Subject: Painting robot with its own work tables

Hello,

We sell finishing equipment to joinery shops and makers of long panels, who still spray water-borne coatings by hand. For them we want a six-axis spray painting robot on a station with two work tables. The robot sprays the work on one table while a person loads the other, and then the tables trade places. We expect to sell 200 a year. This is a mid-priced machine: price matters, but it has to last in daily use.

The arm carries 6 kg, reaches 1,900 mm from its first axis to the wrist, and brings the gun back to within 1 mm. The tool flange must follow ISO 9409-1-40-4-M6.

Work is up to 1,500 x 700 mm and 30 kg on each table, loaded at a height of 550 to 750 mm. The loader always stands in the same place, and finished parts must not catch overspray from the next ones. The change of tables may take 5 seconds.

Space is short. The tables must stay within a circle of 4.8 m whatever they do. Everything stands on one base, bolted to the floor, with its feet within 850 x 1,000 mm. The whole machine should weigh less than 650 kg, because many of these floors are old.

The arm works in paint mist and needs IP54. Flammable coatings are never used.

Our control cabinet and our paint valve box stand apart. The cabinet drives 220 V servo motors, and its two arm cables end in heavy-duty plugs of sizes 16B (power) and 10B (signals). The valve box feeds paint, atomising air and trigger air at 7 bar through three 8 mm hoses.

Please send us a proposal.

Kind regards

**Design reasoning**

**What the work asks of the layout**

The loader stays in one place, so the tables must move. Overspray must not reach finished parts, so the tables need distance between them. With one base allowed, the robot itself can stand in that gap. A beam swings half a turn round a fixed column that carries the robot, with a table on each end.

The table centres lie 1,200 mm from J1. A table of 1,700 x 800 mm then leaves 800 mm between J1 and its inner edge, and 1,600 mm between the two tables.

| Choice | Weighed against | Why that loses |
|---|---|---|
| Beam swinging round the robot | Two fixed tables, with the arm turning between them | The loader must change ends each time |
| | A separate turntable in front of the robot | Needs a second base, and closely set tables leave finished parts in the overspray |
| Each table on a linear slide, ±600 mm | Fixed table | The far corner of the work is √(1550² + 750²) = 1,722 mm from J1, so the arm works at 90% of its reach. A slide brings it to √(1550² + 150²) = 1,557 mm |
| | Turning table | The work's corner sweeps to 1200 − 828 = 372 mm from J1. The cable hoods behind the robot's foot reach 395 mm |
| Hollow J1 reducer, motor beside it | Motor on J1's axis | The harness would take 330° of turn outside, in the mist |
| Wrist motors at their joints | Motors behind the elbow, with nested shafts | Three shafts and bevel gears to make for 200 machines |

**Reach and drives**

The shoulder is 125 mm ahead of J1, the lower arm is 840 mm long, and the elbow is √(945² + 165²) = 959 mm from the wrist. Together that is 1,924 mm. J3's travel ends 5° short of straight, which costs 2 mm.

The motors run at 3,000 rpm. A ratio of 121 gives J1 to J3 148°/s, or 2.1 m/s at the table's near edge, which leaves speed for return strokes.

| Axis | Motor and ratio | Rated / peak | Need |
|---|---|---|---|
| J1 | 1.5 kW, 121.6 | 460 / 1,200 N m | Acceleration only |
| J2 | 2.4 kW, 121 | 740 / 1,900 N m | 706 N m stretched out (estimate) |
| J3 | 750 W, 121 | 230 / 690 N m | 228 N m (estimate) |
| J4 | 600 W, 80 | 60 / 175 N m | 6 kg at 0.26 m is 15 N m; about 20 with the wrist |
| J5 | 400 W, 80 | 60 / 175 N m | 6 kg at 0.235 m, 100 mm beyond the flange, is 14 N m, plus the wrist |
| J6 | 100 W, 50 | 11 / 33 N m | 6 kg at 60 mm off axis is 4 N m |
| Beam | 1.5 kW, 200 | 800 / 1,800 N m | See below |
| Slides | 400 W, 25 mm screw lead | 280 / 850 N | 64 kg at 2 m/s² is 128 N, plus friction |

J2's brake holds 12 x 121 = 1,452 N m and J3's 3.2 x 121 = 387 N m, both well above the load. J1 to J3 have cycloidal reducers with their own main bearings. J4 to J6 have strain wave reducers with crossed rollers. J4's bearing is rated for 580 N m of tilt; I expect at most 490 when a brake falls in, still to be tested.

**Swinging the tables**

The inertia is about 433 kg m² (estimate). At rated torque the beam reaches 60°/s in 1.05 x 433 / 800 = 0.57 s, so half a turn takes 3.6 s. At peak torque the 24-tooth pinion loads its shaft with 1800 / (0.18 x cos 20°) = 10.6 kN, and the gearbox takes 14 kN.

A centred table's outer corner passes the loader at 1.05 x √(1.6² + 0.85²) = 1.9 m/s, and J1's travel lets the arm reach over the table being loaded. The station can't be released without a fence, a light curtain at the loader's place that holds the beam and the loader's slide still until it is reset from outside, and safety-rated limits that keep the arm over its own table meanwhile. The fence takes floor space.

The beam is two castings, each closed below by a welded 6 mm plate into a box 56 mm deep. Two halves close round the column and are easier to cast than one piece 2.6 m long. Each has nine M12 screws into the slewing ring. I estimate 20 MPa at the loaded root and 2.3 mm of sag at the end, both to be tested.

**An arm that carries its cables inside**

The harness is gripped on the turntable and twists over 650 mm, down a sleeve of 44 mm bore in J1 and round the base. The leads for J3 to J6 then run in a conduit through the hollow lower arm. Near mid-length that arm is 134 x 106 mm with a 7 mm wall. It bows backward, so when it leans forward its middle stays above the line from shoulder to elbow, away from the work.

J2's full peak gives 1,900 N m / 119,000 mm³ = 16 MPa at mid-length. The open scoops at the ends, where the screws and conduit go in, are weaker, so the wall swells to 16 and 11 mm there.

The three hoses pass through the lower arm beside the conduit, and then run along the outside of the forearm. They hang in a loop for J1 and bow behind the elbow for J4.

**When an axis runs past its end**

J2 and J3 press polyurethane buffers end-on against cast lugs. The beam's steel dog presses a buffer against a post. J1 meets a steel pin, which bends at full speed and is then replaced. J4 to J6 have no hard stops and rely on the controller's limits.

**Making 200 a year**

This volume pays for sand-casting patterns but not for die-casting tools. Light alloy above the base also keeps J2's torque and the total mass down.

| Pieces | Material | Process and what it asks |
|---|---|---|
| Legs, rails, feet, top plate, stop posts | S235 | Sawn or laser-cut, welded; the ring's and gearbox's seats are cut after welding |
| Panels, door, brackets | DC01 | Laser-cut, folded where needed |
| Column | S235 | Turned from thick tube |
| Beam halves | A356 | Sand cast with ribs |
| Beam plates, tables | 6061-T6 | Laser-cut, 6 and 8 mm |
| Base | Ductile iron | Sand cast round one core |
| Turntable, swivel, lower arm, elbow, J4 and wrist housings, wrist body, J2, J3 and belt covers | A356 | Sand cast with draft; seats milled |
| Forearm tube and flanges | 6061-T6 | Welded, then both ends finished true to each other |
| Pinions; J1 centre gear | 16MnCr5; 42CrMo4 | Hobbed, hardened, bores ground |
| J1 stop pin, J1 sleeve, tool flange | S355, C45, 304 | Turned |
| Wrist sleeves | Acetal | Turned |
| Gaskets, harness grommet | FKM | Cut from sheet |

Motors, reducers, slewing ring, slides, seals, connectors, gun and paint regulator are bought.

**Building and servicing it**

The pedestal is welded, then takes the beam drive, ring, column and beam. J1, swivel and base are joined on the bench and bolted onto the column as one unit. J1's motor then goes in from above. Lower arm, elbow, forearm and wrist follow in that order.

Base, arm and wrist harnesses are made on the bench and go in with their plugs on. J1's motor comes out through the swivel's lid. Changing J4's belt means taking its housing off the elbow together with the forearm.

**Check against the brief**

- Payload 6 kg: to be tested. By estimate J2 has 5% of rated torque in hand and J3 only 1%, so long holds at full stretch need a heat test.
- Reach of 1,900 mm: met, 1,922 mm.
- Repeatability of 1 mm: to be tested. One arc minute at J1 is 0.56 mm at the wrist.
- Tool flange: met, with four M6 on a 40 mm circle, a 25 mm recess and a 6 mm pin hole.
- Work of 1,500 x 700 mm: met, on tables of 1,700 x 800 mm. Work of 30 kg: to be tested with the beam.
- Loading height of 550 to 750 mm: met, 660 mm.
- Loader in one place: met, as half a turn brings each table to the same side. Overspray: to be tested with the booth's extraction.
- Loading while the robot sprays: missed, until the station has its fence, light curtain and safety-rated limits. The curtain's distance has to be worked out from the time in which the beam and the loader's slide stop, the fence's line from the shop's floor plan, and the limits from the safety functions that the cabinet offers. The model has none of the three.
- Table change in 5 s: met by calculation, 3.6 s.
- Circle of 4.8 m: met, 2 x √(1600² + 1470²) = 4.35 m with the tables at their end buffers.
- Feet within 850 x 1,000 mm: met, 740 x 880 mm. Each takes one anchor, whose pull on an old floor has to be worked out.
- Mass: 500 kg budgeted, perhaps 556 kg as built. Below 650 kg either way; to be weighed.
- IP54 for the arm: gaskets and shaft seals round its motors and gears; to be tested. The pedestal is open below and relies on sealed motors.
- Supplies: met, with both plug sizes and three hose unions on the rear panel. The beam and the slides need three more cables from the cabinet, to sockets in the front panel. The buyer still has to say whether the cabinet has drives for them.
- Hoses safe at the gun: missed. A drive could tear off a hose at 7 bar where the loop is used up, so before release the controller's limits must end J4, J5 and J6 while the loop is still slack. Which angles the three may reach together has to be worked out; the model doesn't have these tighter limits.
- Lasting in daily use: not shown. The lives of the reducers, slewing ring, belts and twisting harness have to be calculated from the shop's daily cycles.
- 200 a year: the processes suit it. Price: not costed; that needs the suppliers' prices for castings and bought parts.

Trade-offs, of which the first two are still open:

- The gun's hose loop is just used up at J5's upper end, and some combined poses end sooner than the axis ranges suggest. The tighter limits that the hoses need will cost some gun angles.
- If J1 hits its stop at full speed, I estimate 144 MPa at the lower arm's scoop, close to the casting's yield of about 165 MPa, which A356 has only when hardened to T6. The parts list doesn't ask for T6 yet. Before release it must, and the scoop needs a thicker wall or J1 a softer pin. The arm must be inspected when the pin is changed.
- The arm isn't purged and has no explosion rating, so it must never spray flammable coatings.

design.py (build123d, millimetres) builds the pieces and their assembly, and ends with product, the parts list, where each made piece names the folder of its shop programs. Its other words: bodies: what moves as one, the first standing still; joins: how the copies of a body hold; joints: a tree, each at 0 in the pose drawn; couples: gears, screws, belts and cables; cables: drawn only; order: each copy with the way it comes from, and how far; show: about six seconds of the product at work; stands: false if it is held, hung or bolted down; mounted: what a wall, door or bench holds; carries: the load of its use; yearly: how many are made in a year; spec: the ratings, loads, sizes and flows of such a product; drives: what moves each axis; tools: tool points with their payload. Part 1 of 5:

FILE: design.py
"""Six-axis spray painting robot on its station: a swinging beam with two sliding tables."""
import math
from bisect import bisect
from functools import cache
from itertools import accumulate
from typing import NamedTuple

from build123d import *

# For water-borne and other non-flammable coatings only: the arm isn't purged, and nothing in it has an Ex rating.

# ---- Axes. In the arm's pieces x runs forward, y to the arm's left, z up.
FOOT_Z = 670                       # the robot's mounting face
J1_ANGLE = 12
SWIVEL_Z = 930                     # top of the turntable
SHOULDER = (125, 240)              # J2: ahead of J1, above the turntable
ARM_Y = -90                        # inner face of the lower arm
LOWER_ARM = 840                    # J2 to J3
J4_Z = 165                         # J3 to the forearm's axis
FOREARM = 945                      # J3 to J5, along the forearm
WRIST_OFFSET = -106                # J4 to J6, along J5
FLANGE_Z = -135                    # J5 to the tool flange
TABLE_X, STROKE = 1200, 600        # each slide from J1; its travel either way
TABLE_AT = (-35, 70)

# ---- Shop standards
DRAFT = 1.3
FIT = 0.04                         # comes off a spigot's diameter
RUN = 0.1                          # running play on a diameter
LEAD_IN = 0.5
EDGE_BREAK, FINE_BREAK = 0.5, 0.3  # on the cut edges that a hand meets; the finer on sheet and small counterbores
GASKET, GASKET_GAP = 1, 0.85       # sheet, and what the screws squeeze it to
DRILL_POINT = math.tan(math.radians(31))
PITCH = {3: 0.5, 4: 0.7, 5: 0.8, 6: 1, 8: 1.25, 10: 1.5, 12: 1.75, 16: 2}
TAP_DRILL = {3: 2.5, 4: 3.3, 5: 4.2, 6: 5, 8: 6.8, 10: 8.5, 12: 10.2, 16: 14}
CLEARANCE = {3: 3.4, 4: 4.5, 5: 5.5, 6: 6.6, 8: 9, 10: 11, 12: 13.5, 16: 17.5}
HEAD = {3: 5.5, 4: 7, 5: 8.5, 6: 10, 8: 13, 10: 16, 12: 18, 16: 24}
BUTTON = {3: 5.7, 4: 7.6, 5: 9.5, 6: 10.5, 8: 14}
COUNTERBORE = {3: 6.5, 4: 8, 5: 10, 6: 11, 8: 15, 10: 18, 12: 20, 16: 26}
HEX_KEY = {3: 2.5, 4: 3, 5: 4, 6: 5, 8: 6, 10: 8, 12: 10, 16: 14}
WASHERS = {8: (8.4, 16, 1.6), 10: (10.5, 20, 2)}       # ISO 7089, 300 HV
KEYS = {8: (3, 1.4), 14: (5, 2.3), 19: (6, 2.8), 22: (6, 2.8), 40: (12, 3.3)}  # DIN 6885: width, depth in the hub
WAYS = {"+X": (1, 0, 0), "-X": (-1, 0, 0), "+Y": (0, 1, 0), "-Y": (0, -1, 0), "+Z": (0, 0, 1), "-Z": (0, 0, -1)}
CUT = Mode.SUBTRACT


def spot(way, level, a=0, b=0):
    """The point at that level on an axis; a and b lie on the two other axes."""
    return {"X": (level, a, b), "Y": (a, level, b), "Z": (a, b, level)}[way[1]]


def along(way, level=0, at=(0, 0)):
    """A place whose z points that way."""
    return Plane(spot(way, level, *at), WAYS["+Y" if "X" in way else "+X"], WAYS[way]).location


def polar(r, angle, centre=(0, 0)):
    return centre[0] + r * math.cos(math.radians(angle)), centre[1] + r * math.sin(math.radians(angle))


def ring(d, count, centre=(0, 0), start=None):
    """A bolt circle; it straddles the axes unless start is given."""
    return [polar(d / 2, (180 / count if start is None else start) + 360 * k / count, centre) for k in range(count)]


def corners(a, b, centre=(0, 0)):
    return [(centre[0] + i * a, centre[1] + j * b) for i in (-1, 1) for j in (-1, 1)]


def spin(profile, place=Location()):
    """(radius, height) points revolved about z."""
    points = [p for p, q in zip(profile, [*profile[1:], profile[0]]) if math.dist(p, q) > 1e-6]
    return Solid.revolve(Face(Wire.make_polygon([(r, 0, z) for r, z in points])), 360, Axis.Z).moved(place)


def rod(d, a, b, way="+Z", at=(0, 0)):
    """A cylinder between two levels on an axis."""
    return Solid.make_cylinder(d / 2, abs(b - a), Plane(along("+" + way[1], min(a, b), at)))


def brick(x, y, z):
    return Solid.make_box(x[1] - x[0], y[1] - y[0], z[1] - z[0], Plane((x[0], y[0], z[0])))


def prism(outline, height, place=Location()):
    return Solid.extrude(outline, (0, 0, height)).moved(place)


def steps(start, *sections, bore=False, edge=LEAD_IN, shoulder=0):
    """The line of a stepped shaft or bore from start upward: (diameter, to) each, with its edges broken; a shoulder stands below (-1) or above (1) it."""
    line, way, air = [], -1 if bore else 1, 1e9 * bore
    sizes = [sections[0][0] if shoulder < 0 else air, *(d for d, _ in sections), sections[-1][0] if shoulder > 0 else air]
    for k, (d, end) in enumerate(sections):
        for z, other, inward in ((start, sizes[k], 1), (end, sizes[k + 2], -1)):
            pair = [(d / 2 - way * edge, z), (d / 2, z + inward * edge)] if way * (d - other) > 4 * edge > 0 else [(d / 2, z)]
            line += pair[::inward]
        start = end
    return line


class Turned(NamedTuple):
    """A piece from the lathe: its outside and its bore, each from the bottom up."""
    outside: list
    inside: list

    def solid(self):
        return spin([*self.outside, *self.inside[::-1]])

    def bore(self):
        return spin([(0, self.inside[0][1]), *self.inside, (0, self.inside[-1][1])])


class Holes(NamedTuple):
    """A pattern of like holes. They enter the face that looks that way at that level; a counterbore rises from it."""
    name: str
    way: str
    level: float
    spots: list
    d: float
    depth: float
    tap: tuple = ()                # size, pitch, depth
    sink: tuple = (0, 0)           # diameter, height
    cone: float = 0                # countersink
    reamed: bool = False
    slant: Location = Location()   # where the pattern's axes lie, on a face that isn't square to the piece's

    def places(self, frame=Location(), rise=0):
        return [frame * self.slant * along(self.way, self.level, at) * Pos(0, 0, rise) for at in self.spots]

    def from_behind(self, level):
        """The same through holes, entered from the other face."""
        return self._replace(way="+-"[self.way[0] == "+"] + self.way[1], level=level, sink=(0, 0))

    def solids(self):
        r = self.d / 2 - 0.1 * self.reamed
        line = [(0, -self.depth - (r * DRILL_POINT if self.d <= 25 else 0)), (r, -self.depth)]
        if self.tap or self.reamed:
            wide, deep = (self.tap[0] / 2, self.tap[2]) if self.tap else (self.d / 2, self.depth - 0.5)
            line, r = [*line, (r, -deep), (wide, -deep)], wide
        line += [(r, r - self.cone / 2), (self.cone / 2, 0)] if self.cone else [(r, 0)]
        line += [(self.sink[0] / 2, 0), (self.sink[0] / 2, self.sink[1])] if self.sink[0] else []
        return [spin([*line, (0, line[-1][1])], place) for place in self.places()]

    def threads(self):
        return [{"male": False, "d": self.tap[0], "pitch": self.tap[1], "from": list(at.position), "to": list((at * Pos(0, 0, -self.tap[2])).position)} for at in self.places()]


def tapped(name, way, level, spots, size, depth):
    return Holes(name, way, level, spots, TAP_DRILL[size], depth + 2 * PITCH[size], tap=(size, PITCH[size], depth), cone=size + 0.6)


def passing(name, way, level, spots, size, grip, sink=0):
    return Holes(name, way, level, spots, CLEARANCE[size], grip + 1, sink=(COUNTERBORE[size], sink) if sink else (0, 0))


def sunk(name, way, level, spots, size, grip):
    """For ISO 10642 heads."""
    return Holes(name, way, level, spots, CLEARANCE[size], grip + 1, cone=2.24 * size)


def dowelled(name, way, level, spots, d, depth):
    return Holes(name, way, level, spots, d, depth + 2, cone=d + 1, reamed=True)


def washered(holes, size):
    """The same holes, with spot faces that take a washer."""
    return holes._replace(sink=(WASHERS[size][1] + 2, holes.sink[1]))


def mastering(way, level, *spots, depth=6):
    """Each joint has a 4 H7 hole in either link; a pin or a bridge gauge in the two sets the axis's zero"""
    return dowelled("mastering", way, level, list(spots), 4, depth)


def gland_hole(name, way, level, spots, depth, rise):
    """M32 x 1.5 in a spot face."""
    return Holes(name, way, level, spots, 30.5, depth, tap=(32, 1.5, depth - 3), sink=(44, rise))


class Seat(NamedTuple):
    """A bore from its mouth to its floor, with a lead-in."""
    name: str
    way: str
    at: tuple
    d: float
    mouth: float
    floor: float
    lead: float = LEAD_IN

    def solids(self):
        r, depth = self.d / 2, abs(self.mouth - self.floor)
        return [spin([(0, -depth), (r, -depth), (r, -self.lead), (r + self.lead, 0), (0, 0)], along(self.way, self.mouth, self.at))]


class RingGroove(NamedTuple):
    """The groove of an O-ring in a face; it squeezes the cord by a fifth."""
    way: str
    level: float
    bore: int
    cord: float
    at: tuple = (0, 0)

    def section(self):
        """Mean radius, width and depth."""
        return (self.bore + self.cord) / 2, math.floor(1.5 * self.cord), 0.8 * self.cord

    def solids(self):
        r, width, depth = self.section()
        return [spin([(r - width / 2, 0), (r + width / 2, 0), (r + width / 2, -depth), (r - width / 2, -depth)], along(self.way, self.level, self.at))]

    def place(self, frame):
        return frame * along(self.way, self.level, self.at) * Pos(0, 0, -self.section()[2] / 2)


class PinSlot(NamedTuple):
    """The second of a pair of pins stands in a short slot that points at the first, or at a pilot, so that it only clocks the piece."""
    name: str
    way: str
    level: float
    spots: list
    d: float
    depth: float

    def outline(self):
        first, place = (along(self.way, self.level, at) for at in self.spots)
        toward = (place.inverse() * first).position
        with BuildSketch() as slot:
            SlotCenterToCenter(3, self.d + FIT / 2, rotation=math.degrees(math.atan2(toward.Y, toward.X)))
        return slot.face().moved(place)

    def solids(self):
        return [Solid.extrude(self.outline(), Vector(WAYS[self.way]) * -self.depth)]


def hole_and_slot(way, level, spots, d, depth):
    return dowelled("dowel", way, level, spots[:1], d, depth), PinSlot("dowel slot", way, level, spots, d, depth)


def named(features, name):
    return next(feature for feature in features if feature.name == name)


def cutters(*features):
    return [solid for feature in features for solid in feature.solids()]


def end_face(piece, way):
    """The outermost face that looks that way."""
    return piece.faces().sort_by(Axis((0, 0, 0), WAYS[way]))[-1]


def rims(piece, *ways):
    """The edges round those faces."""
    return list(dict.fromkeys(edge for way in ways for edge in end_face(piece, way).outer_wire().edges()))


def level_face(piece, z):
    """The flat face at that height."""
    return piece.faces().filter_by(Plane.XY).filter_by_position(Axis.Z, z - 0.01, z + 0.01)[0]


def rim_waste(piece, way):
    """What the chamfer round the outermost face takes away, where its outline has inside corners."""
    face, depth = end_face(piece, way), 3 * EDGE_BREAK
    inward = Vector(WAYS[way]) * -depth
    kept = Solid.extrude_taper(Face(face.outer_wire().offset_2d(-EDGE_BREAK)), inward, -45)
    return beyond(way, tuple(face.center() + inward)["XYZ".index(way[1])]).cut(kept)


def round_rim_waste(face, way):
    """What the chamfer round a round face takes away."""
    r, past = face.outer_wire().edges()[0].radius, EDGE_BREAK / 2
    return spin([(r - EDGE_BREAK, 0), (r + past, 0), (r + past, -EDGE_BREAK - past)], along(way, tuple(face.center())["XYZ".index(way[1])]))


# ---- Cast bodies
@cache
def plate_outline(x, y, r):
    """A rounded rectangle between those limits."""
    with BuildSketch() as outline:
        with Locations((sum(x) / 2, sum(y) / 2)):
            RectangleRounded(x[1] - x[0], y[1] - y[0], r)
    return outline.face()


def drafted(outline, up, down=0, edges=(0, 0), place=Location(), draft=DRAFT):
    """A body that narrows both ways from its parting, with rounded edges."""
    outline = outline if outline.normal_at().Z > 0 else -outline
    halves = []
    for height, edge, lower in zip((up, down), edges, (False, True)):
        if height:
            half = Solid.extrude_taper(outline, (0, 0, height), draft)
            half = half.fillet(edge, half.faces().sort_by(Axis.Z)[-1].edges()) if edge else half
            halves.append(half.mirror(Plane.XY) if lower else half)
    return (halves[0].fuse(halves[1]) if halves[1:] else halves[0]).moved(place)


def barrel(d, near, far, at, edge=3):
    """A drafted drum along y, parted at y = 0."""
    return drafted(Face(Wire.make_circle(d / 2)), -near, far, (edge, edge), along("-Y", 0, at))


SIDE = along("-Y")                 # outlines seen from the arm's right side


class Stop(NamedTuple):
    """The hard stop of J2 or J3: a dog cast on the lower arm carries buffers on both flanks, which meet two lugs of the next link a little past each end of the travel."""
    level: int                     # of the joint, up the lower arm
    radius: int
    angle: int
    rows: tuple                    # the buffers, from the arm's inner face
    travel: tuple

    def facing(self, side, turn=0):
        """In an outline about the joint: the middle of the buffers on that flank, with x outward; they point along y times side."""
        return Rot(0, 0, self.angle + side * BUFFER_SPREAD + turn) * Pos(self.radius, 0)

    def top(self):
        return self.rows[-1] + BUFFER[0] / 2

    def dog(self):
        with BuildSketch() as outline:
            Circle(self.radius + DOG[1])
            Circle(self.radius + DOG[0], mode=CUT)
            for side in (-1, 1):
                with Locations(self.facing(side) * Pos(0, side * (self.radius * 2 - BUFFER[1] / 2))):
                    Rectangle(6 * self.radius, 4 * self.radius, mode=CUT)
            fillet(outline.vertices(), 4)
        return outline.face()

    def holes(self):
        """Square to the dog's drafted flanks."""
        flank = lambda side: Pos(0, ARM_PARTING, self.level) * SIDE * self.facing(side) * Pos(0, -side * BUFFER[1] / 2) * Rot(-side * DRAFT, 0, 0)
        return [tapped("buffers", way, 0, [(0, ARM_PARTING - y) for y in self.rows], BUFFER_STUD[0], BUFFER_STUD[1] + 2)._replace(slant=flank(side)) for way, side in (("-Y", -1), ("+Y", 1))]

    def lugs(self, centre):
        outline = plate_outline(LUG, (-LUG_WIDTH / 2, LUG_WIDTH / 2), 5)
        ends = [Pos(*centre) * self.facing(side, end + side * OVERRUN) * Pos(0, side * (BUFFER[1] + LUG_WIDTH) / 2) for side, end in zip((-1, 1), sorted(self.travel))]
        return [drafted(outline.moved(at), *LUG_Y, (2, 2), SIDE) for at in ends]


def section(x, y0, y1, z0, z1, n, mid, slope):
    """The outline across x: y0 to y1 wide at height mid, z0 to z1 high; n, above and below, is 2 for an ellipse and 6 for nearly square."""
    y, half, edges = (y0 + y1) / 2, (y1 - y0) / 2, []
    for high, power in zip((z1 - mid, z0 - mid), n):
        lean = min(slope * abs(high), 0.6 * half)
        turns = [k * math.pi / 400 for k in range(401)]
        rise = [abs(math.sin(t)) ** (2 / power) if 0 < k < 400 else 0 for k, t in enumerate(turns)]
        fine = [Vector(x, y + (half - lean * r) * math.copysign(abs(math.cos(t)) ** (2 / power), math.cos(t)), mid + high * r) for t, r in zip(turns, rise)]
        run = [0, *accumulate((b - a).length for a, b in zip(fine, fine[1:]))]
        spots = [(bisect(run, s := run[-1] * k / 16) - 1, s) for k in range(1, 16)]
        points = [fine[0], *(fine[i] + (fine[i + 1] - fine[i]) * ((s - run[i]) / (run[i + 1] - run[i])) for i, s in spots), fine[-1]]
        ways = [Vector(0, -lean, way * high).normalized() * (run[-1] / 16) for way in (1, -1)]
        edges.append(Edge.make_spline(points, ways, parameters=list(range(17)), scale=False))
    return Wire(edges)


def even(rows, count):
    """Rows at even steps, on curves that pass through the given ones and never overshoot them."""
    gaps = [math.hypot(b[0] - a[0], max(abs(v - u) for u, v in zip(a[1:5], b[1:5]))) for a, b in zip(rows, rows[1:])]
    rates = [[(v - u) / h for u, v in zip(a, b)] for a, b, h in zip(rows, rows[1:], gaps)]
    slopes = [rates[0], *([2 * p * q / (p + q) if p * q > 0 else 0 for p, q in zip(a, b)] for a, b in zip(rates, rates[1:])), rates[-1]]
    out = []
    for i in range(count):
        s, k = i * sum(gaps) / (count - 1), 0
        while k < len(gaps) - 1 and s > gaps[k]:
            s, k = s - gaps[k], k + 1
        t, h = s / gaps[k], gaps[k]
        out.append([(1 + 2 * t) * (1 - t) ** 2 * a + t * (1 - t) ** 2 * h * p + t * t * (3 - 2 * t) * b + t * t * (t - 1) * h * q for a, b, p, q in zip(rows[k], rows[k + 1], slopes[k], slopes[k + 1])])
    return out


def lofted(rows, parting, count, walls=()):
    """A smooth body up z through rows (z, x from, x to, y from, y to, fullness to the left, to the right), parted at that y; with a wall for each row, the room in it."""
    slope = lambda k, i: (rows[min(k + 1, len(rows) - 1)][i] - rows[max(k - 1, 0)][i]) / (rows[min(k + 1, len(rows) - 1)][0] - rows[max(k - 1, 0)][0])
    rows = [(r[0], *(r[i] + wall * math.hypot(1, slope(k, i)) * (1 if i % 2 else -1) for i in range(1, 5)), *r[5:]) for k, (r, wall) in enumerate(zip(rows, walls))] or rows
    upright = Plane((0, 0, 0), (0, 0, 1), (0, 1, 0))
    return Solid.make_loft([upright * section(*r[:5], r[5:], parting, math.tan(math.radians(2))) for r in even(rows, count)])


def roof(way, level, reach=400):
    """All that lies beyond a face which falls away from the parting y = 0 with draft."""
    sign = sum(WAYS[way])
    fall = level - sign * reach * math.tan(math.radians(DRAFT))
    line = [(fall, -reach), (level, 0), (fall, reach), (level + sign * reach, reach), (level + sign * reach, -reach)]
    points = [(h, y, -reach) if "X" in way else (-reach, y, h) for h, y in line]
    return Solid.extrude(Face(Wire.make_polygon(points)), (0, 0, 2 * reach) if "X" in way else (2 * reach, 0, 0))


def beyond(way, level, reach=500):
    """All that a facing cut at that level takes away."""
    return brick((-reach, reach), (-reach, reach), (0, reach)).moved(along(way, level))


class Servo(NamedTuple):
    """An AC servo with brake and absolute encoder; its flange lies on z = 0 and its shaft points up."""
    watts: int
    torque: float
    brake: float
    grams: int
    frame: int
    pilot: int
    circle: int
    screw: int
    plate: int
    shaft: int
    reach: int
    length: int
    sockets: int                   # how far behind the flange they stand, on the +x side

    def bolts(self, centre=(0, 0)):
        return ring(self.circle, 4, centre)

    def socket(self, side):
        """The mouth of the power (+1) or the encoder (-1) socket."""
        out, apart = (0.4 * self.frame + 10, ANGLE_PLUG[0] / 2 + 1) if self.tail_sockets() else (0.62 * self.frame + 4, self.frame / 12 + 2)
        return Vector(out, side * apart, -self.sockets)

    def tail_sockets(self):
        """On the encoder's cap they are threaded, for angled plugs."""
        return self.sockets > 0.8 * self.length

    def label(self, joint):
        return f"{joint} AC servo motor {self.watts} W {self.torque} N m 3000 rpm 220 V, {self.frame} frame, with shaft oil seal, 24 V brake {self.brake} N m, 17-bit absolute encoder and thermal protector"


PILOT_H, PIN_DEPTH = 3, 10
TAIL_SOCKET, ANGLE_PLUG, PLUG_OUTLET = (23, 7), (26, 18), (10, 19)  # M23 x 1 and its length; the plug's diameter and height; its outlet's height and reach
J1_MOTOR = Servo(1500, 4.8, 10, 7000, 110, 95, 130, 8, 12, 19, 40, 180, 130)
J2_MOTOR = Servo(2400, 7.7, 12, 10000, 130, 110, 145, 8, 12, 22, 50, 200, 181)  # its sockets stand clear of the swivel, under the motor cover
J3_MOTOR = Servo(750, 2.4, 3.2, 3200, 80, 70, 90, 6, 8, 19, 35, 140, 60)
J4_MOTOR = Servo(600, 1.91, 2, 2100, 60, 50, 70, 5, 7, 14, 30, 150, 80)
J5_MOTOR = J4_MOTOR._replace(watts=400, torque=1.27, brake=1.5, grams=1700, length=125, sockets=55)
J6_MOTOR = Servo(100, 0.32, 0.32, 650, 40, 30, 46, 4, 5, 8, 25, 100, 60)
BEAM_MOTOR = J1_MOTOR
SLIDE_MOTOR = J5_MOTOR._replace(sockets=100)


class Reducer(NamedTuple):
    """A reducer with its own main bearing; its output face lies on z = 0 and looks up."""
    label: str
    ratio: float
    grams: int
    output: int
    output_bolts: tuple            # circle, count, size
    flange: int
    flange_bolts: tuple
    nose: int                      # depth of the flange's front
    seat: int                      # and of its back
    pilot: int
    length: int
    input: int
    tail: int                      # depth of the input's end
    hollow: int = 0
    pin: tuple = ()                # radius and size of the dowel in its output

    def outs(self, centre=(0, 0)):
        return ring(*self.output_bolts[:2], centre)

    def bolts(self, centre=(0, 0)):
        return ring(*self.flange_bolts[:2], centre)

    def output_holes(self):
        size = self.output_bolts[2]
        return tapped("output", "+Z", 0, self.outs(), size, 2.5 * size)

    def pin_hole(self):
        return dowelled("pin", "+Z", 0, [(self.pin[0], 0)], self.pin[1], PIN_DEPTH)

    def input_holes(self):
        return tapped("input", "-Z", -self.tail, ring((self.input + self.hollow) / 2, 4), 3 if self.input < 50 else 5, 11)


J1_GEAR = Reducer("hollow cycloidal reducer RV-50C 32.54:1", 32.54, 14600, 150, (126, 8, 10), 222, (204, 8, 10), 36, 56, 182, 76, 74, 94, 52)
J2_GEAR = Reducer("cycloidal reducer RV-80N 121:1", 121, 9300, 140, (112, 12, 10), 189, (174, 16, 8), 14, 34, 158, 80, 40, 96, pin=(38, 10))
J3_GEAR = Reducer("cycloidal reducer RV-42N 121:1", 121, 6300, 114, (90, 12, 8), 159, (146, 16, 6), 12, 30, 130, 65, 32, 72, pin=(28, 8))
J4_GEAR = Reducer("hollow strain wave reducer SHG-32-80 with crossed roller bearing for 580 N m of tilt", 80, 4500, 110, (58, 12, 5), 142, (132, 12, 5), 22, 36, 115, 58, 40, 65, 29)
J5_GEAR = Reducer("hollow strain wave reducer SHG-25-80 with crossed roller bearing, long input shaft", 80, 2400, 85, (56, 8, 5), 110, (101, 12, 4), 22, 36, 90, 55, 40, 125, 29)
J6_GEAR = Reducer("strain wave reducer SHG-17-50 with crossed roller bearing", 50, 900, 64, (57, 8, 3), 86, (77, 4, 4), 12, 22, 66, 44, 18, 40)
J6_MOTOR_HOLES = tapped("motor", "-Z", -J6_GEAR.length, J6_MOTOR.bolts(), 4, 6.2)
SLEEVE_FLANGE = (44, 3)            # the collars of the wrist's cable sleeves lie in a recess of the output


class Gear(NamedTuple):
    module: float
    teeth: int
    bottom: float
    top: float
    backlash: float = 0.12

    def tip(self):
        return self.module * (self.teeth + 2)

    def solid(self):
        """The toothed disc as a 20 degree hob leaves it; a tooth stands on +x."""
        m, pressure, middle = self.module, math.radians(20), 180 / self.teeth
        pitch, corner = m * self.teeth / 2, m / 4
        flat = math.pi * m / 4 + self.backlash / 2 - 1.25 * m * math.tan(pressure) - corner * math.tan(math.pi / 4 - pressure / 2)
        involute = lambda r: math.tan(a := math.acos(pitch * math.cos(pressure) / r)) - a
        flank = lambda r: (r, (math.pi * m + 2 * self.backlash) / (4 * pitch) + involute(r) - involute(pitch))

        def fillet_at(slope):
            x, y = m / math.tan(slope) + corner * math.cos(slope), pitch - m - corner * math.sin(slope)
            return math.hypot(x, y), math.atan2(x, y) - (m / math.tan(slope) - flat) / pitch

        root = [fillet_at(math.radians(slope)) for slope in (90, 65, 45, 33, 25, 20)]
        side = [root[-1], *(flank(root[-1][0] + (self.tip() / 2 - root[-1][0]) * k / 5) for k in range(1, 6))]
        at = lambda r, half, way: Vector(*polar(r, middle + way * math.degrees(half)), self.bottom)
        land = Edge.make_three_point_arc(*((*polar(self.tip() / 2, way * (middle - math.degrees(side[-1][1]))), self.bottom) for way in (-1, 0, 1)))
        tooth = [land, Edge.make_line(at(*root[0], -1), at(*root[0], 1)), *(Edge.make_spline([at(*p, way) for p in line]) for line in (root, side) for way in (-1, 1))]
        return prism(Face(Wire([edge.rotate(Axis.Z, 360 * k / self.teeth) for k in range(self.teeth) for edge in tooth])), self.top - self.bottom)

    def blank(self):
        return [(self.tip() / 2, self.bottom), (self.tip() / 2, self.top)]


class Connector(NamedTuple):
    """A heavy-duty rectangular connector: the lengths of its flange, its cut-out and between its screws, and its cable."""
    label: str
    length: int
    cut: int
    pitch: int
    cable: int

    def opening(self, at):
        return plate_outline((-CONNECTOR_CUT / 2, CONNECTOR_CUT / 2), (-self.cut / 2, self.cut / 2), 3).moved(Pos(*at))

    def bolts(self, at=(0, 0)):
        return corners(CONNECTOR_PITCH / 2, self.pitch / 2, at)


CONNECTOR_W, CONNECTOR_CUT, CONNECTOR_PITCH, CONNECTOR_H, CONNECTOR_T, INSERT_DEPTH, HOOD_H = 44, 35, 32, 28, 4, 18, 76
CONNECTORS = {"Power": Connector("heavy-duty connector size 16B, modular, 400 V: 6 poles 40 A, 20 poles 16 A, 8 poles 10 A", 114, 86, 103, 20),
              "Signal": Connector("heavy-duty connector size 10B, 42 poles, 250 V 10 A", 94, 64, 83, 14)}


def keyway(shaft, a, b, play=0):
    width, depth = KEYS[shaft]
    return brick((0, shaft / 2 + depth - 5 * play), (play / 2 - width / 2, width / 2 - play / 2), (a, b))


# ---- Pedestal
PEDESTAL = (640, 780, 446)
TOP_T, FOOT, FOOT_T, FOOT_OUT, ANCHOR = 16, 110, 10, 20, 18
TOP_EDGE = 4                       # rounded, so that a conduit which sags on it slides
LEG, RAIL = 50, 40
BOX_TUBES = {LEG: (3, 4.5), RAIL: (4, 6)}              # wall and corner
BAY = (PEDESTAL[0] - 2 * LEG, PEDESTAL[1] - 2 * LEG)
LEG_LENGTH = PEDESTAL[2] - TOP_T - FOOT_T
RAIL_Z = (130, PEDESTAL[2] - TOP_T - RAIL / 2)
CROSS_RAIL, CROSS_RAIL_X = BAY[1] + LEG - RAIL, 140
PANEL_T, PANEL_GAP, PANEL_SCREW_IN = 1.5, 2, 60
SETBACK, BEND_RELIEF = 2 * PANEL_T, 1
PANEL_Z, PANEL_H = sum(RAIL_Z) / 2, RAIL_Z[1] - RAIL_Z[0] + RAIL - 2 * PANEL_GAP
SOCKETS, SOCKET_D, UNION_D = [(-115 + 32 * k, 190 - PANEL_Z) for k in range(3)], 20, 16
UNIONS, INLETS = [(-150 - 32 * k, SOCKETS[0][1]) for k in range(3)], [(205, 0), (140, 0)]  # on the rear panel: the hoses, the arm's power and signals
INLET_BOLTS = [p for connector, at in zip(CONNECTORS.values(), INLETS) for p in connector.bolts(at)]
BOARD, BOARD_BOLTS, STANDOFF = (100, 76, 1.6), corners(45, 33), 12  # one battery board for the arm, and one for the station with three sockets spare
CELLS, HOLDER_PEGS, HOLDER_PEG = [(-26, 26), (-26, 7)], [(2.75, 6), (49.23, -6)], 2.64  # Keystone 2460 holders for AA cells
BOARD_SOCKETS, STATION_BOARD = [(12 * (k - 2.5), -29) for k in range(6)], (-218, -200)
DOOR, DOOR_LIP, DOOR_Z, DOOR_OPEN = (664, 256), 12, 290, 90
HINGE = (-PEDESTAL[0] / 2 - 8, -BAY[1] / 2 + 2)
HINGE_D, HINGE_H, HINGE_Z = 12, 25, (-80, 80)
DOOR_FACE, DOOR_START = 4, 7       # the door's face and its edge from the hinge's axis
LATCH, LATCH_AT, LATCH_CUT, LATCH_SCREWS = (30, 96), 284, (18, 52), 38
CAM_AT, CAM_REACH, CAM_DEPTH, KEEPER, KEEPER_PLAY = (0, -16), 40, 19, (6, 25, 25), 0.5


def rail_holes(length):
    return tapped("panel screws", "+Y", RAIL / 2, [(x * (length / 2 - PANEL_SCREW_IN), 0) for x in (-1, 1)], 4, BOX_TUBES[RAIL][0] + 2)


def panel_holes(length):
    return passing("screws", "+Z", PANEL_T, corners(length / 2 - PANEL_SCREW_IN, (RAIL_Z[1] - RAIL_Z[0]) / 2), 4, PANEL_T)


# ---- Column, beam and their drive. The beam's pieces are measured from the slewing ring's top.
BEAM_Z, SEAT_Z = 500, PEDESTAL[2] - 3                  # the seat of ring and column is cut once the pedestal is welded
MOUNT_T, COLUMN_D, COLUMN_BORE = 15, 190, 140
COLUMN_H, COLUMN_BOLTS, COLUMN_DOWELS = FOOT_Z - MOUNT_T - SEAT_Z, ring(165, 8), ring(165, 2, start=45)
COLUMN = Turned(steps(0, (COLUMN_D, COLUMN_H), edge=1), steps(0, (COLUMN_BORE, COLUMN_H), bore=True, edge=1))
COLUMN_ENDS = [(tapped("bolts", way, level, COLUMN_BOLTS, 12, 26), *hole_and_slot(way, level, COLUMN_DOWELS, 8, PIN_DEPTH + 1)) for way, level in (("+Z", COLUMN_H), ("-Z", 0))]
# The slides' conduits wind round the column under the outlets of all that stands still: the arm's power and signal cables, and the hoses
CONDUIT_Z, OUTLET_Z, OUTLET_FACE = 578, 628, 91
COLUMN_OUTLETS = [gland_hole("outlet", way, sum(WAYS[way]) * OUTLET_FACE, [(0, z - SEAT_Z)], 28, 5)
                  for way, z in (("+X", CONDUIT_Z), ("-X", CONDUIT_Z), ("-X", OUTLET_Z), ("+Y", OUTLET_Z), ("-Y", OUTLET_Z))]
RING_GEAR = Gear(3, 120, -42, -10)
RING_BORE, RING_RACE, RING_TOP = 200, 272, 346
RING_INNER_HOLES = passing("inner ring", "+Z", -10, ring(232, 12), 10, BEAM_Z - SEAT_Z - 10)
BEAM_CIRCLE = 326
BEAM_BOLT_CIRCLE, BEAM_DOWELS = ring(BEAM_CIRCLE, 18, start=0), [polar(BEAM_CIRCLE / 2, angle) for angle in (-70, 70)]
RING_OUTER_HOLES = tapped("outer ring", "+Z", 0, BEAM_BOLT_CIRCLE, 12, 26)
RING_DOWELS = dowelled("dowels", "+Z", 0, [(way * x, way * y) for way in (1, -1) for x, y in BEAM_DOWELS], 8, PIN_DEPTH)
# From inside the pedestal, a nipple greases the ring's balls, and a brush its teeth through a plugged hatch
NIPPLE_AT, NIPPLE_WAY, HATCH_AT, HATCH_D = polar(116, 240), 22, (-200, 0), 50
RING_NIPPLE_HOLE = tapped("nipple", "-Z", SEAT_Z - BEAM_Z, [NIPPLE_AT], 6, 8)._replace(depth=30)
BEAM_PINION_GEAR = Gear(3, 24, 26, 58, 0.25)           # from the gearbox's face
BEAM_DRIVE = (0, (RING_GEAR.teeth + BEAM_PINION_GEAR.teeth) * RING_GEAR.module / 2)
GEARBOX, GEARBOX_RATIO, GEARBOX_PILOT, GEARBOX_SHAFT, GEARBOX_SHOULDER, GEARBOX_CIRCLE = (142, 170, 15), 40, (130, 15), 40, 18, 165  # frame, length, flange
PROUD = 0.5                        # a pinion stands so far over its shaft's end, so that the end washer clamps it
GEARBOX_HOLES, GEARBOX_MOTOR_HOLES = passing("flange", "-Z", -GEARBOX[2], ring(GEARBOX_CIRCLE, 4), 10, GEARBOX[2]), tapped("motor", "-Z", -GEARBOX[1], BEAM_MOTOR.bolts(), 8, 16)
BEAM_PINION = Turned(steps(GEARBOX_SHOULDER, (58, BEAM_PINION_GEAR.bottom), shoulder=1) + BEAM_PINION_GEAR.blank(), steps(GEARBOX_SHOULDER, (GEARBOX_SHAFT, BEAM_PINION_GEAR.top), bore=True))
GUARD_R, GUARD_H = 270, 50
# Each half of the beam has a screw's head over a sensor of its own when its table is in front of the robot
SENSORS, SENSOR_Z = [polar(258, angle) for angle in (15, -15)], (-85, -5)
TOP_CUTOUTS = [((0, 0), COLUMN_BORE - 10), (BEAM_DRIVE, GEARBOX_PILOT[0] - 4), (NIPPLE_AT, NIPPLE_WAY), (HATCH_AT, HATCH_D)]
TOP_COLUMN_HOLES = passing("column", "-Z", 0, COLUMN_BOLTS, 12, TOP_T)
TOP_GEARBOX_HOLES = tapped("gearbox", "-Z", 0, ring(GEARBOX_CIRCLE, 4, BEAM_DRIVE), 10, TOP_T + 3)
TOP_SEATS = [Seat("slewing ring seat", "+Z", (0, 0), RING_RACE + 1.5 * RUN, TOP_T, TOP_T + SEAT_Z - PEDESTAL[2]), Seat("gearbox seat", "+Z", BEAM_DRIVE, GEARBOX_PILOT[0], TOP_T, -0.5, 0)]
TOP_HOLES = [TOP_COLUMN_HOLES, tapped("slewing ring", "+Z", TOP_SEATS[0].floor, RING_INNER_HOLES.spots, 10, TOP_T), dowelled("dowels", "+Z", TOP_SEATS[0].floor, COLUMN_DOWELS, 8, TOP_T - 2),
             tapped("earth", "-Z", 0, [(-60, -230)], 6, 10.5), tapped("board posts", "-Z", 0, [(STATION_BOARD[0] + y, STATION_BOARD[1] + x) for x, y in BOARD_BOLTS], 3, 7),
             Holes("sensors", "+Z", TOP_T, SENSORS, 11, TOP_T + 4, tap=(12, 1, TOP_T + 2))]
BEAM_END, BEAM_W, HUB_R, HUB_BLEND, BEAM_SEAM = 1310, 300, 290, 160, 1
BEAM_TOP, BEAM_PARTING, BEAM_BOTTOM, BEAM_CEILING, BEAM_WALL = 40, 33, -10, 32, 9
HUB_TOP, HUB_HOLE, HUB_FLAT, HUB_SEAT, HUB_UNDER, HUB_SOLID = 48, 100, 186, (144, 181), 3, 360  # over the gears the hub is solid for that width
HUB_CROWN = [(HUB_R - 12, BEAM_TOP - 0.5), (HUB_FLAT + 6, HUB_TOP - 4), (HUB_FLAT, HUB_TOP)]
SEAL_T, WIPER = 3, (COLUMN_D - 1, 226)                 # a strip in the seam and a ring on the column keep paint from the gears
BEAM_RIBS, BEAM_CROSS_RIBS = (48, BEAM_W / 2 - BEAM_WALL / 2), (420, 740, 1060)
BEAM_PLATE_T, BEAM_PLATE_IN, ACCESS_D = 6, 4, 20       # the plate closes the ribs to a box from the hub outward
SLIDE_PAD, SLIDE_Z = (170, 260), 45
SLIDE_BOLTS, SLIDE_DOWELS = corners(55, 95), [(way * 60, way * BEAM_RIBS[0]) for way in (-1, 1)]
BEAM_RING_HOLES = passing("slewing ring", "+Z", 35, [p for p in BEAM_BOLT_CIRCLE if p[0] > 0], 12, 35, sink=13)
BEAM_SLIDE_HOLES = passing("slide", "-Z", BEAM_CEILING + 2, [(TABLE_X + x, y) for x, y in SLIDE_BOLTS], 8, 11, sink=3)
BEAM_RING_DOWELS, BEAM_SLIDE_DOWELS = hole_and_slot("-Z", 0, BEAM_DOWELS, 8, PIN_DEPTH + 1), dowelled("slide dowels", "+Z", SLIDE_Z, [(TABLE_X + x, y) for x, y in SLIDE_DOWELS], 8, PIN_DEPTH)
# Past either end of the swing a steel dog, let into the hub's underside, presses a buffer end-on against its post
BEAM_SWING, BEAM_STOP, BEAM_BUFFER = 180, (228, -35), (40, 40)  # the dog's radius and angle; the buffers' size
STOP_POST, STOP_POST_R, BEAM_BUFFER_Z = (40, 54), 221, 28       # square bar, with a fillet weld of throat 5 all round
BEAM_DOG_D, BEAM_DOG_H, BEAM_DOG_GRIP, BEAM_DOG_SEAT = 50, 55, 25, 4
BEAM_DOG = Turned(steps(0, (BEAM_DOG_D - 2 * RUN, BEAM_DOG_H)), steps(0, (CLEARANCE[16], BEAM_DOG_GRIP), (COUNTERBORE[16], BEAM_DOG_H), bore=True))
BEAM_DOG_HOLE = tapped("dog", "-Z", HUB_UNDER + BEAM_DOG_SEAT, [polar(*BEAM_STOP)], 16, 23)._replace(sink=(BEAM_DOG_D, BEAM_DOG_SEAT + 1))
BEAM_FLAG_HOLES = tapped("flags", "-Z", HUB_UNDER + 2, SENSORS, 8, 14)._replace(sink=(18, 3))
CLIP_AT, CLIP_TAB, CONDUIT_D = (520, -120), 24, 25     # the conduit's slack for the half turn lies before its clip; past it, the conduit hangs outside the pedestal's corners
BEAM_CLIP_HOLE = tapped("clip", "+Z", BEAM_TOP, [(CLIP_AT[0] - CLIP_TAB, CLIP_AT[1])], 5, 10)

# ---- Slides and tables; the motor is at the -y end
SLIDE, SLIDE_NECK, SLIDE_AXIS = (150, 1560, 70), (97, 30, 68), 42
CARRIAGE, SCREW_D, SCREW_LEAD = (190, 200, 107), 25, 25
OVERTRAVEL, SLIDE_BUFFER, SWITCH_SOCKET = 20, (20, 12), (30, -795)  # past its stroke a carriage trips a limit switch, and then meets two buffers
SLIDE_MOTOR_Y = -SLIDE[1] / 2 - SLIDE_NECK[1]
TABLE, TABLE_R = (800, 1700, 8), 5
TABLE_HOLES = sunk("carriage", "+Z", TABLE[2], [(x, y) for x in (-80, 80) for y in (-75, -25, 25, 75)], 8, TABLE[2])
JIG_HOLES, JIG_HOLE_D = [p for x, y in ((380, 790), (380, 630), (220, 790), (220, 630), (380, 470)) for p in corners(x, y)], 8
SLIDE_COVER, SLIDE_COVER_TOP, SLIDE_COVER_SCREWS = (100, 164, 70), SLIDE_AXIS + SLIDE_NECK[2] / 2 + PANEL_T, [(-16, -18), (-16, -54)]
SLIDE_COVER_Y = -SLIDE[1] / 2 - 1
SLIDE_COVER_HOLES = [passing("screws", way, sign * SLIDE_COVER[0] / 2, SLIDE_COVER_SCREWS, 4, PANEL_T) for way, sign in (("+X", 1), ("-X", -1))]
# Under the motor's cover a folded bracket holds the conduit's gland, so that the leads and plugs carry nothing: width, tab, drop, shelf
HANGER, HANGER_T, HANGER_GLAND, HANGER_SCREWS = (52, 30, 40, 64), 2, -38, [(-15, 17), (15, 17)]
HANGER_HOLES = [passing("screws", "-Z", -HANGER_T, HANGER_SCREWS, 5, HANGER_T), Holes("gland", "-Z", -HANGER[2], [(0, HANGER_GLAND)], 32.3, HANGER_T + 1)]
SLIDE_HOLES = [tapped("beam", "-Z", 0, SLIDE_BOLTS, 8, 16), tapped("bracket", "-Z", 0, [(x, y - SLIDE[1] / 2) for x, y in HANGER_SCREWS], 5, 10),
               tapped("motor", "-Y", SLIDE_MOTOR_Y, SLIDE_MOTOR.bolts((0, SLIDE_AXIS)), 5, 12),
               *(tapped("cover", way, sign * SLIDE_NECK[0] / 2, [(SLIDE_COVER_Y + y, SLIDE_COVER_TOP + z) for y, z in SLIDE_COVER_SCREWS], 4, 9) for way, sign in (("+X", 1), ("-X", -1)))]
CARRIAGE_HOLES = tapped("table", "+Z", CARRIAGE[2], TABLE_HOLES.spots, 8, 16)

# ---- Base, from its mounting face
BASE_FOOT, BASE_FOOT_T, BASE_FOOT_R = 390, 22, 30
DRUM_R, DRUM_H, BASE_WALL = 180, 233, 8
DECK, J1_SEAT = (110, 124), 130
REAR_BOX, REAR_BOX_X = (176, 245), -312
REAR_OPENING, BASE_WINDOW = ((-66, 66), (22, 222)), ((-60, 60), (20, 100))
RIM_R = DRUM_R - (DRUM_H - BASE_FOOT_T) * math.tan(math.radians(DRAFT))
SKIRT, SKIRT_H, GUTTER = (179, 185), 13, (190, DRUM_H - 16)  # the turntable's skirt hangs over the drum's rim, and over a gutter across the rear box's roof
# J1's stop is a mild steel pin in a boss of the deck. Its sleeve ends a slow overrun; hit at full speed and reach (430 J) it bends 22 mm under about 22 kN, and is then changed
J1_STOP_R, STOP_BOSS, STOP_BOSS_Z = 146, ((-172, -118), (-28, 28)), 172
STOP_PIN, STOP_SOCKET, STOP_SLEEVE, STOP_SLEEVE_BORE = (25, 104), 45, (33, 56), 24
J1_STOP_PIN = Turned([(STOP_PIN[0] / 2 - 1, 0), ((STOP_PIN[0] - FIT) / 2, 1), ((STOP_PIN[0] - FIT) / 2, STOP_PIN[1] - 1), (STOP_PIN[0] / 2 - 1, STOP_PIN[1])], [(0, 0), (0, STOP_PIN[1])])
STOP_PIN_HOLE = dowelled("stop pin", "+Z", STOP_BOSS_Z, [(-J1_STOP_R, 0)], STOP_PIN[0], STOP_SOCKET - 1.5)
# Two holes on the drum's far side drain the well at its floor, 6 under the reducer's seat
WELL_DRAINS = [Holes("well drain", "+Y", DRUM_R - 2, [(0, DECK[1] + 3.5)], 8, 20, slant=Rot(0, 0, angle)) for angle in (-30, 30)]
# The hoses are clipped to the drum in the middle of J1's travel, and hang from there in a loop to the swivel
HOSE_D, HOSE_SIDE, HOSE_CLIP_Z, HOSE_TAB = 8, 8.5, 190, 24
DRUM_BLEND = BASE_FOOT_T + 8
DRUM_SLOPE = (DRUM_R - RIM_R) / (DRUM_H - 2 - DRUM_BLEND)
HOSE_CLIP_HOLE = tapped("hose clip", "-Y", 0, [(0, 0)], 5, 12)._replace(slant=Pos(0, (HOSE_CLIP_Z - DRUM_BLEND) * DRUM_SLOPE - DRUM_R, HOSE_CLIP_Z) * Rot(-math.degrees(math.atan(DRUM_SLOPE)), 0, 0))
FOOT_BOLTS, FOOT_DOWELS = corners(170, 125) + corners(125, 170), [(160, 160), (-160, -160)]
SLEEVE_D, SLEEVE_BORE, SLEEVE_BOLTS, SLEEVE_COLLAR = 50, 44, ring(68, 3, start=0), (78, 5)
DECK_UNDER = DECK[0] + 2
PLATE_BOLTS = [(y, z) for y in (-74, 74) for z in (14, 86, 158, 230)]
BASE_FOOT_HOLES = passing("foot", "+Z", BASE_FOOT_T - 2, FOOT_BOLTS, 12, BASE_FOOT_T, sink=4)
BASE_J1_HOLES = passing("J1 reducer", "-Z", DECK_UNDER, J1_GEAR.outs(), 10, J1_SEAT - DECK_UNDER, sink=3)
PLUG = 8
HOLDING_HOLES = tapped("holding holes", "+Z", DECK[1], ring(250, 4), PLUG, 17)  # the casting is screwed to the mill by them; then they are plugged
DECK_GROOVES = [RingGroove("+Z", J1_SEAT, 105, 2), RingGroove("-Z", DECK_UNDER, 56, 2)]  # they shut J1's grease in
# J1's old grease leaves under the reducer, along a rib of the deck, to a plug on the drum's far side
DRAIN_AT, DRAIN_D, DRAIN_Z, DRAIN_RIB = (0, 48), 5, 112, 22
DRAIN = [Holes("drain", "+Z", J1_SEAT, [DRAIN_AT], DRAIN_D, J1_SEAT - DRAIN_Z), tapped("drain plug", "+Y", DRUM_R - 1, [(0, DRAIN_Z)], 12, 17)._replace(depth=DRUM_R - 1 - DRAIN_AT[1])]
HARNESS_CLIP, HARNESS_D, HARNESS_TAB = (-100, -62), 42, 32
# The two trunks of J3 to J6 end at in-line plugs (diameter, length), clipped to a pad in the rear box. The power trunk's plug goes first through the swivel's port and J1's sleeve, and the other beside its lead
TRUNK_PLUGS, TRUNK_PAD, TRUNK_TAB = {"Power": (24, 70), "Signal": (16, 60)}, ((-196, -170), (-28, 28), (108, 146)), 30
TRUNK_CLIP_HOLES = tapped("trunk clips", "-X", TRUNK_PAD[0][0], [(way * 13, sum(TRUNK_PAD[2]) / 2) for way in (1, -1)], 5, 9.5)
BASE_HOLES = [BASE_FOOT_HOLES, BASE_J1_HOLES, *hole_and_slot("-Z", 0, FOOT_DOWELS, 10, 12), tapped("sleeve", "-Z", DECK_UNDER, SLEEVE_BOLTS, 4, 10.5),
              tapped("connector plate", "-X", REAR_BOX_X, PLATE_BOLTS, 4, 9), tapped("earth", "-Z", DECK_UNDER, [(-62, 0)], 6, 10.5)._replace(sink=(24, 3)),
              tapped("clip", "-Z", DECK[0], [(HARNESS_CLIP[0] + HARNESS_TAB, HARNESS_CLIP[1])], 5, 9.5), mastering("+Y", DRUM_R - 4, (0, DRUM_H - 22), depth=4), *DRAIN,
              STOP_PIN_HOLE, HOSE_CLIP_HOLE, TRUNK_CLIP_HOLES, *WELL_DRAINS]
BASE_SEATS = [Seat("deck underside", "-Z", (0, 0), SLEEVE_COLLAR[0] + 2, DECK[0] - 1, DECK_UNDER, 0), Seat("J1 output seat", "+Z", (0, 0), J1_GEAR.output, J1_SEAT + 4, J1_SEAT),
              Seat("sleeve bore", "+Z", (0, 0), SLEEVE_D, J1_SEAT, DECK_UNDER - 1)]
MOUNT_COLUMN_HOLES = sunk("column", "+Z", MOUNT_T, COLUMN_BOLTS, 12, MOUNT_T)
MOUNT_HOLES = [MOUNT_COLUMN_HOLES, tapped("robot", "+Z", MOUNT_T, FOOT_BOLTS, 12, MOUNT_T + 4), dowelled("dowels", "+Z", MOUNT_T, FOOT_DOWELS, 10, 9),
               dowelled("column dowels", "-Z", 0, COLUMN_DOWELS, 8, MOUNT_T)]
SLEEVE_H = SWIVEL_Z - FOOT_Z - DECK_UNDER - 1
# The seal runs on the sleeve's hardened and ground end, behind the lead-in cone of DIN 3760; the flared mouth spares the harness
SLEEVE_CONE, SLEEVE_TRACK, SLEEVE_FLARE = (46.4, 4), 20, 3
J1_SLEEVE = Turned([*steps(-SLEEVE_COLLAR[1], (SLEEVE_COLLAR[0], 0), (SLEEVE_D - FIT, SLEEVE_H - SLEEVE_CONE[1]), shoulder=1), (SLEEVE_CONE[0] / 2, SLEEVE_H)],
                   [(SLEEVE_BORE / 2 + SLEEVE_FLARE, -SLEEVE_COLLAR[1]), (SLEEVE_BORE / 2, SLEEVE_FLARE), *steps(0, (SLEEVE_BORE, SLEEVE_H), bore=True)[2:]])
SLEEVE_HOLES = passing("screws", "-Z", -SLEEVE_COLLAR[1], SLEEVE_BOLTS, 4, SLEEVE_COLLAR[1])
# The harness is gripped on the turntable, and twists over the 650 mm down the sleeve and round the drum to its clip: diameter and place of each lead
HARNESS = [(8, (13, -11)), (5, (13, 11)), (9, (0, 15)), (5, (-12, 12)), (12, (-10, -7)), (10, (4, -1))]
GROMMET_T, GROMMET_GAP, GROMMET_RING_T, GROMMET_D, GROMMET_FLAT = 4, 3.4, 3, 94, -33
GROMMET_HOLES = passing("screws", "+Z", GROMMET_RING_T, ring(82, 3, start=0), 4, GROMMET_RING_T)
# Each lead rises behind its connector, and comes down again across the rear box; with these loops the connector plate can be drawn off
SERVICE_LOOPS, LOOP_Z, TRUNK_RISE = [(-246, 44), (-260, -44), (-237, 36), (-254, -36)], (46, 200), -228
SLIT, SLITS = 0.6, [(4, 5), (5, 0), (5, 1), (1, 2), (2, 3)]  # the leads go in sideways with their plugs on, from hole to hole
# The connector plate, lying flat: x across the box, y up it
PLATE_T, PLATE_OUTLINE = 6, ((-81, 81), (5, 239), 6)
PLATE_CONNECTORS, BOARD_AT = [(32, 84), (-32, 94)], (0, 182)
PLATE_HOLES = passing("screws", "+Z", PLATE_T, PLATE_BOLTS, 4, PLATE_T)
PLATE_TAPS = tapped("connectors", "+Z", PLATE_T, [p for connector, at in zip(CONNECTORS.values(), PLATE_CONNECTORS) for p in connector.bolts(at)], 4, PLATE_T + 2)
STANDOFF_HOLES = tapped("board posts", "-Z", 0, [(BOARD_AT[0] + x, BOARD_AT[1] + y) for x, y in BOARD_BOLTS], 3, PLATE_T + 1)

# ---- Turntable and J1 gears, from the turntable's top
TURNTABLE_R, TURNTABLE_T, J1_BOSS_R, PINION_BOSS_R = 176, 24, 117, 35
J1_OUTPUT_Z = FOOT_Z + J1_SEAT - SWIVEL_Z
J1_FLANGE_Z, GEAR_ROOM_TOP, J1_INPUT_Z = J1_OUTPUT_Z + J1_GEAR.seat, -14, J1_OUTPUT_Z + J1_GEAR.tail
J1_PINION_GEAR, CENTRE_GEAR_TEETH = Gear(2, 19, 16, J1_MOTOR.reach + PROUD), Gear(2, 71, -4, 18)
J1_DRIVE = (-(J1_PINION_GEAR.teeth + CENTRE_GEAR_TEETH.teeth) * J1_PINION_GEAR.module / 2, 0)
SHAFT_SHOULDER = PILOT_H + 0.5
J1_PINION = Turned(steps(SHAFT_SHOULDER, (31, J1_PINION_GEAR.bottom), shoulder=1) + J1_PINION_GEAR.blank(), steps(SHAFT_SHOULDER, (J1_MOTOR.shaft, J1_PINION_GEAR.top), bore=True))
CENTRE_GEAR = Turned(CENTRE_GEAR_TEETH.blank(), steps(CENTRE_GEAR_TEETH.bottom, (J1_GEAR.input, 0), (J1_GEAR.hollow - 1, CENTRE_GEAR_TEETH.top), bore=True))
CENTRE_GEAR_HOLES = passing("screws", "+Z", 12, J1_GEAR.input_holes().spots, 5, 12, sink=6)
SWIVEL_BOLTS, SWIVEL_DOWELS = ring(326, 12), ring(326, 2, start=60)
J1_SEAL, J1_SEAL_Z = (SLEEVE_D, 65, 8), -10
J1_DOG, J1_DOG_H = ((J1_BOSS_R - 8, 164), (-14, 14)), 30  # it meets the stop pin
TURNTABLE_SWIVEL_HOLES = passing("swivel", "-Z", -14, SWIVEL_BOLTS, 8, 14, sink=11)
TURNTABLE_PLUG = tapped("grease plug", "+Z", 0, [(-42, 65)], PLUG, 18)  # under the lid; fresh grease goes in here
TURNTABLE_HOLES = [TURNTABLE_SWIVEL_HOLES, tapped("J1 reducer", "-Z", J1_FLANGE_Z, J1_GEAR.bolts(), 10, 23),
                   tapped("J1 motor", "+Z", 0, J1_MOTOR.bolts(J1_DRIVE), 8, 17), dowelled("dowels", "+Z", 0, SWIVEL_DOWELS, 8, 11), tapped("grommet", "+Z", 0, GROMMET_HOLES.spots, 4, 8),
                   mastering("+Y", SKIRT[1], (0, -TURNTABLE_T / 2))]
J1_MOTOR_GROOVE = RingGroove("+Z", 0, J1_MOTOR.pilot + 4, 2, J1_DRIVE)
TURNTABLE_HOLDING = [Holes("holding holes", "+Z", 3, ring(210, 4), d, depth) for d, depth in ((CLEARANCE[8], 7 - J1_FLANGE_Z), (COUNTERBORE[8], 12))]  # the casting is bolted to the mill by them
TURNTABLE_SEATS = [Seat("J1 reducer seat", "-Z", (0, 0), J1_GEAR.pilot, J1_FLANGE_Z, GEAR_ROOM_TOP - 3, 1), Seat("J1 motor seat", "+Z", J1_DRIVE, J1_MOTOR.pilot, 0, -4),
                   Seat("pinion room", "+Z", J1_DRIVE, 50, -4, -52, 0), Seat("seal seat", "+Z", (0, 0), J1_SEAL[1], 0, J1_SEAL_Z), Seat("sleeve way", "+Z", (0, 0), SLEEVE_D + 3, J1_SEAL_Z, -17, 0)]

# ---- Swivel, from the turntable's top. Rows: z, x from and to, y from and to, fullness on the left and on the right
SWIVEL_ROWS = [(16, -172, 172, -172, 172, 2, 2), (40, -173, 172, -168, 171, 2, 2), (70, -178, 170, -146, 164, 2.4, 2.3), (105, -188, 168, -108, 150, 3.4, 3.4),
               (140, -193, 174, -84, 136, 5, 5), (175, -193, 186, -81, 132, 6, 6), (206, -193, 192, -80, 130, 6, 6)]
SWIVEL_WALL, SWIVEL_RING, SWIVEL_TOP, SWIVEL_CEILING = 10, (154, 28), 200, 184
J2_BARREL, J2_BARREL_Y = 226, (-86, 138)
J2_OUTPUT_Y, J2_WALL = ARM_Y - 4, (-4, 14)
J2_FLANGE_Y, J2_MOUTH = J2_OUTPUT_Y + J2_GEAR.seat, 188
LID_Z, LID_T, LID_OUTLINE, LID_OPENING = 195, 5, ((-178, -19), (-73, 116), 30), ((-156, -33), (-58, 100), 12)  # the J1 motor comes out through the opening
LID_BOLTS = [(-167, -20), (-167, 64), (-27, -20), (-27, 64), (-100, -65), (-100, 108)]
# The conduit leaves sideways and turns up outside the lower arm's sweep
PORT_AT, PORT_Y, PORT_BOSS, PORT_BEND, ARM_CONDUIT_D = (0, 82), -152, 56, 42, 28
GLAND_D, GLAND_HEX, GLAND_H, GLAND_THREAD = 36, 8, 26, 11
J2_COVER_BOLTS, J2_MASTER, J3_MASTER = ring(204, 6), (-62, 83), (-45, -73)
J2_RANGE, J3_RANGE, OVERRUN = (-70, 95), (-75, 85), 3
# The buffers are pressed, and their studs carry nothing. At full speed and reach J2's two take 400 J in 22 mm under 42 kN, J3's one 100 J in 16 mm under 13 kN
BUFFER, BUFFER_STUD, BUFFER_SPREAD, DOG = (30, 40), (8, 12), 21, (-16, 21)
STOP_POST_HOLE = tapped("buffer", "+Y", STOP_POST[0] / 2, [(0, BEAM_BUFFER_Z)], BUFFER_STUD[0], BUFFER_STUD[1] + 2)  # the beam's buffers have the same stud
LUG, LUG_WIDTH, LUG_Y = (-48, 14), 30, (85, 14)
J2_STOP, J3_STOP = Stop(0, 131, 92, (16, 48), tuple(-a for a in J2_RANGE)), Stop(LOWER_ARM, 110, -105, (16,), J3_RANGE)
J2_PLUGS = tapped("grease plugs", "+Y", J2_WALL[1], [(SHOULDER[0] + x, SHOULDER[1]) for x in (-73, 73)], PLUG, 21)
SWIVEL_HOLES = [tapped("turntable", "-Z", 0, SWIVEL_BOLTS, 8, 19), *hole_and_slot("-Z", 0, SWIVEL_DOWELS, 8, 11),
                tapped("J2 reducer", "-Y", J2_FLANGE_Y, J2_GEAR.bolts(SHOULDER), 8, 18), tapped("J2 motor", "+Y", J2_WALL[1], J2_MOTOR.bolts(SHOULDER), 8, 21), J2_PLUGS,
                tapped("J2 cover", "+Y", J2_BARREL_Y[1], ring(204, 6, SHOULDER), 5, 11), tapped("lid", "+Z", LID_Z, LID_BOLTS, 5, 13), gland_hole("conduit", "-Y", PORT_Y, [PORT_AT], 56, 4),
                mastering("-Y", J2_BARREL_Y[0], (SHOULDER[0] + J2_MASTER[0], SHOULDER[1] + J2_MASTER[1]))]
J2_MOTOR_GROOVE = RingGroove("+Y", J2_WALL[1], J2_MOTOR.pilot + 5, 2, SHOULDER)
SWIVEL_SEATS = [Seat("J2 flange room", "-Y", SHOULDER, J2_GEAR.flange + 3, J2_BARREL_Y[0], J2_FLANGE_Y), Seat("J2 reducer seat", "-Y", SHOULDER, J2_GEAR.pilot, J2_FLANGE_Y, J2_WALL[0], 1),
                Seat("J2 motor face", "+Y", SHOULDER, 178, J2_WALL[1] + 4, J2_WALL[1], 0), Seat("J2 motor seat", "+Y", SHOULDER, J2_MOTOR.pilot, J2_WALL[1], J2_WALL[0] - 1)]
LID_HOLES = passing("screws", "+Z", LID_T, LID_BOLTS, 5, LID_T)


class Pot(NamedTuple):
    """A cast motor cover that stands on its flange."""
    flange: int
    d: int
    height: int
    edge: int
    holes: Holes


POT_WALL, POT_FLANGE = 4.5, 7
J2_COVER = Pot(220, 190, 126, 16, passing("screws", "-Z", 0, J2_COVER_BOLTS, 5, POT_FLANGE))
J3_COVER = Pot(174, 146, 46, 12, passing("screws", "-Z", 0, ring(160, 6), 5, POT_FLANGE))

# ---- Lower arm, from J2 on its inner face
ARM_ENDS, ARM_END_Y, ARM_INNER, ARM_PARTING, ARM_WALL = (97, 85), -50, -4, -26, 7
ARM_ROWS = [(0, -97, 97, ARM_END_Y), (45, -111, 84, -54), (90, -126, 58, -68), (175, -146, 12, -100), (250, -154, -6, -110), (350, -157, -17, -110), (455, -153, -19, -110),
            (590, -138, -1, -110), (660, -126, 19, -103), (730, -111, 46, -77), (795, -96, 73, -54), (LOWER_ARM, -85, 85, ARM_END_Y)]  # z, back, front, outer face
ARM_FULLNESS, ARM_BOSSES, ARM_ROOM = (7, 6), (172, 148), (92, 756)
SCOOPS = [((0, 0), 71, (-58, 140), 46), ((0, LOWER_ARM), 58, (-38, 722), 46)]  # round the bolts, and where the conduit goes in
SCOOP_FLOOR, BOLT_FACE, THIN_WALL = -24, -22, (172, 694)  # under the dogs the inner wall is as thick as the scoops' floors
SCOOP_WALLS, FULL_BOX = (16, 11), (250, 590)  # the wall swells inward toward either scoop, whose rim carries the twist of the open section
ARM_J2_HOLES = washered(passing("J2", "-Y", BOLT_FACE, J2_GEAR.outs(), 10, -BOLT_FACE, sink=3), 10)
ARM_J3_HOLES = washered(passing("J3", "-Y", BOLT_FACE, J3_GEAR.outs((0, LOWER_ARM)), 8, -BOLT_FACE, sink=3), 8)
ARM_PIN_SLOTS = [PinSlot("dowel slot", "+Y", J2_OUTPUT_Y - ARM_Y, [(0, z), (gear.pin[0], z)], gear.pin[1], PIN_DEPTH + 1) for z, gear in ((0, J2_GEAR), (LOWER_ARM, J3_GEAR))]
ARM_EARTH = tapped("earth", "-Y", BOLT_FACE, [(-25, 78)], 6, 10.5)._replace(sink=(24, 3))
ARM_MASTERS = mastering("+Y", ARM_INNER + 1, J2_MASTER, (J3_MASTER[0], LOWER_ARM + J3_MASTER[1]), depth=ARM_INNER + 1 - SCOOP_FLOOR)
PADS, PAD, PAD_Y, PAD_PITCH = [((-60, 638), -18), ((-72, 232), 14)], (88, 40), -113, 54  # for valves and hose clamps: place and slant
ARM_PAD_HOLES = tapped("pads", "-Y", PAD_Y, [polar(way * PAD_PITCH / 2, slant, at) for at, slant in PADS for way in (-1, 1)], 6, 9)
ARM_BUFFER_HOLES = [*J2_STOP.holes(), *J3_STOP.holes()]
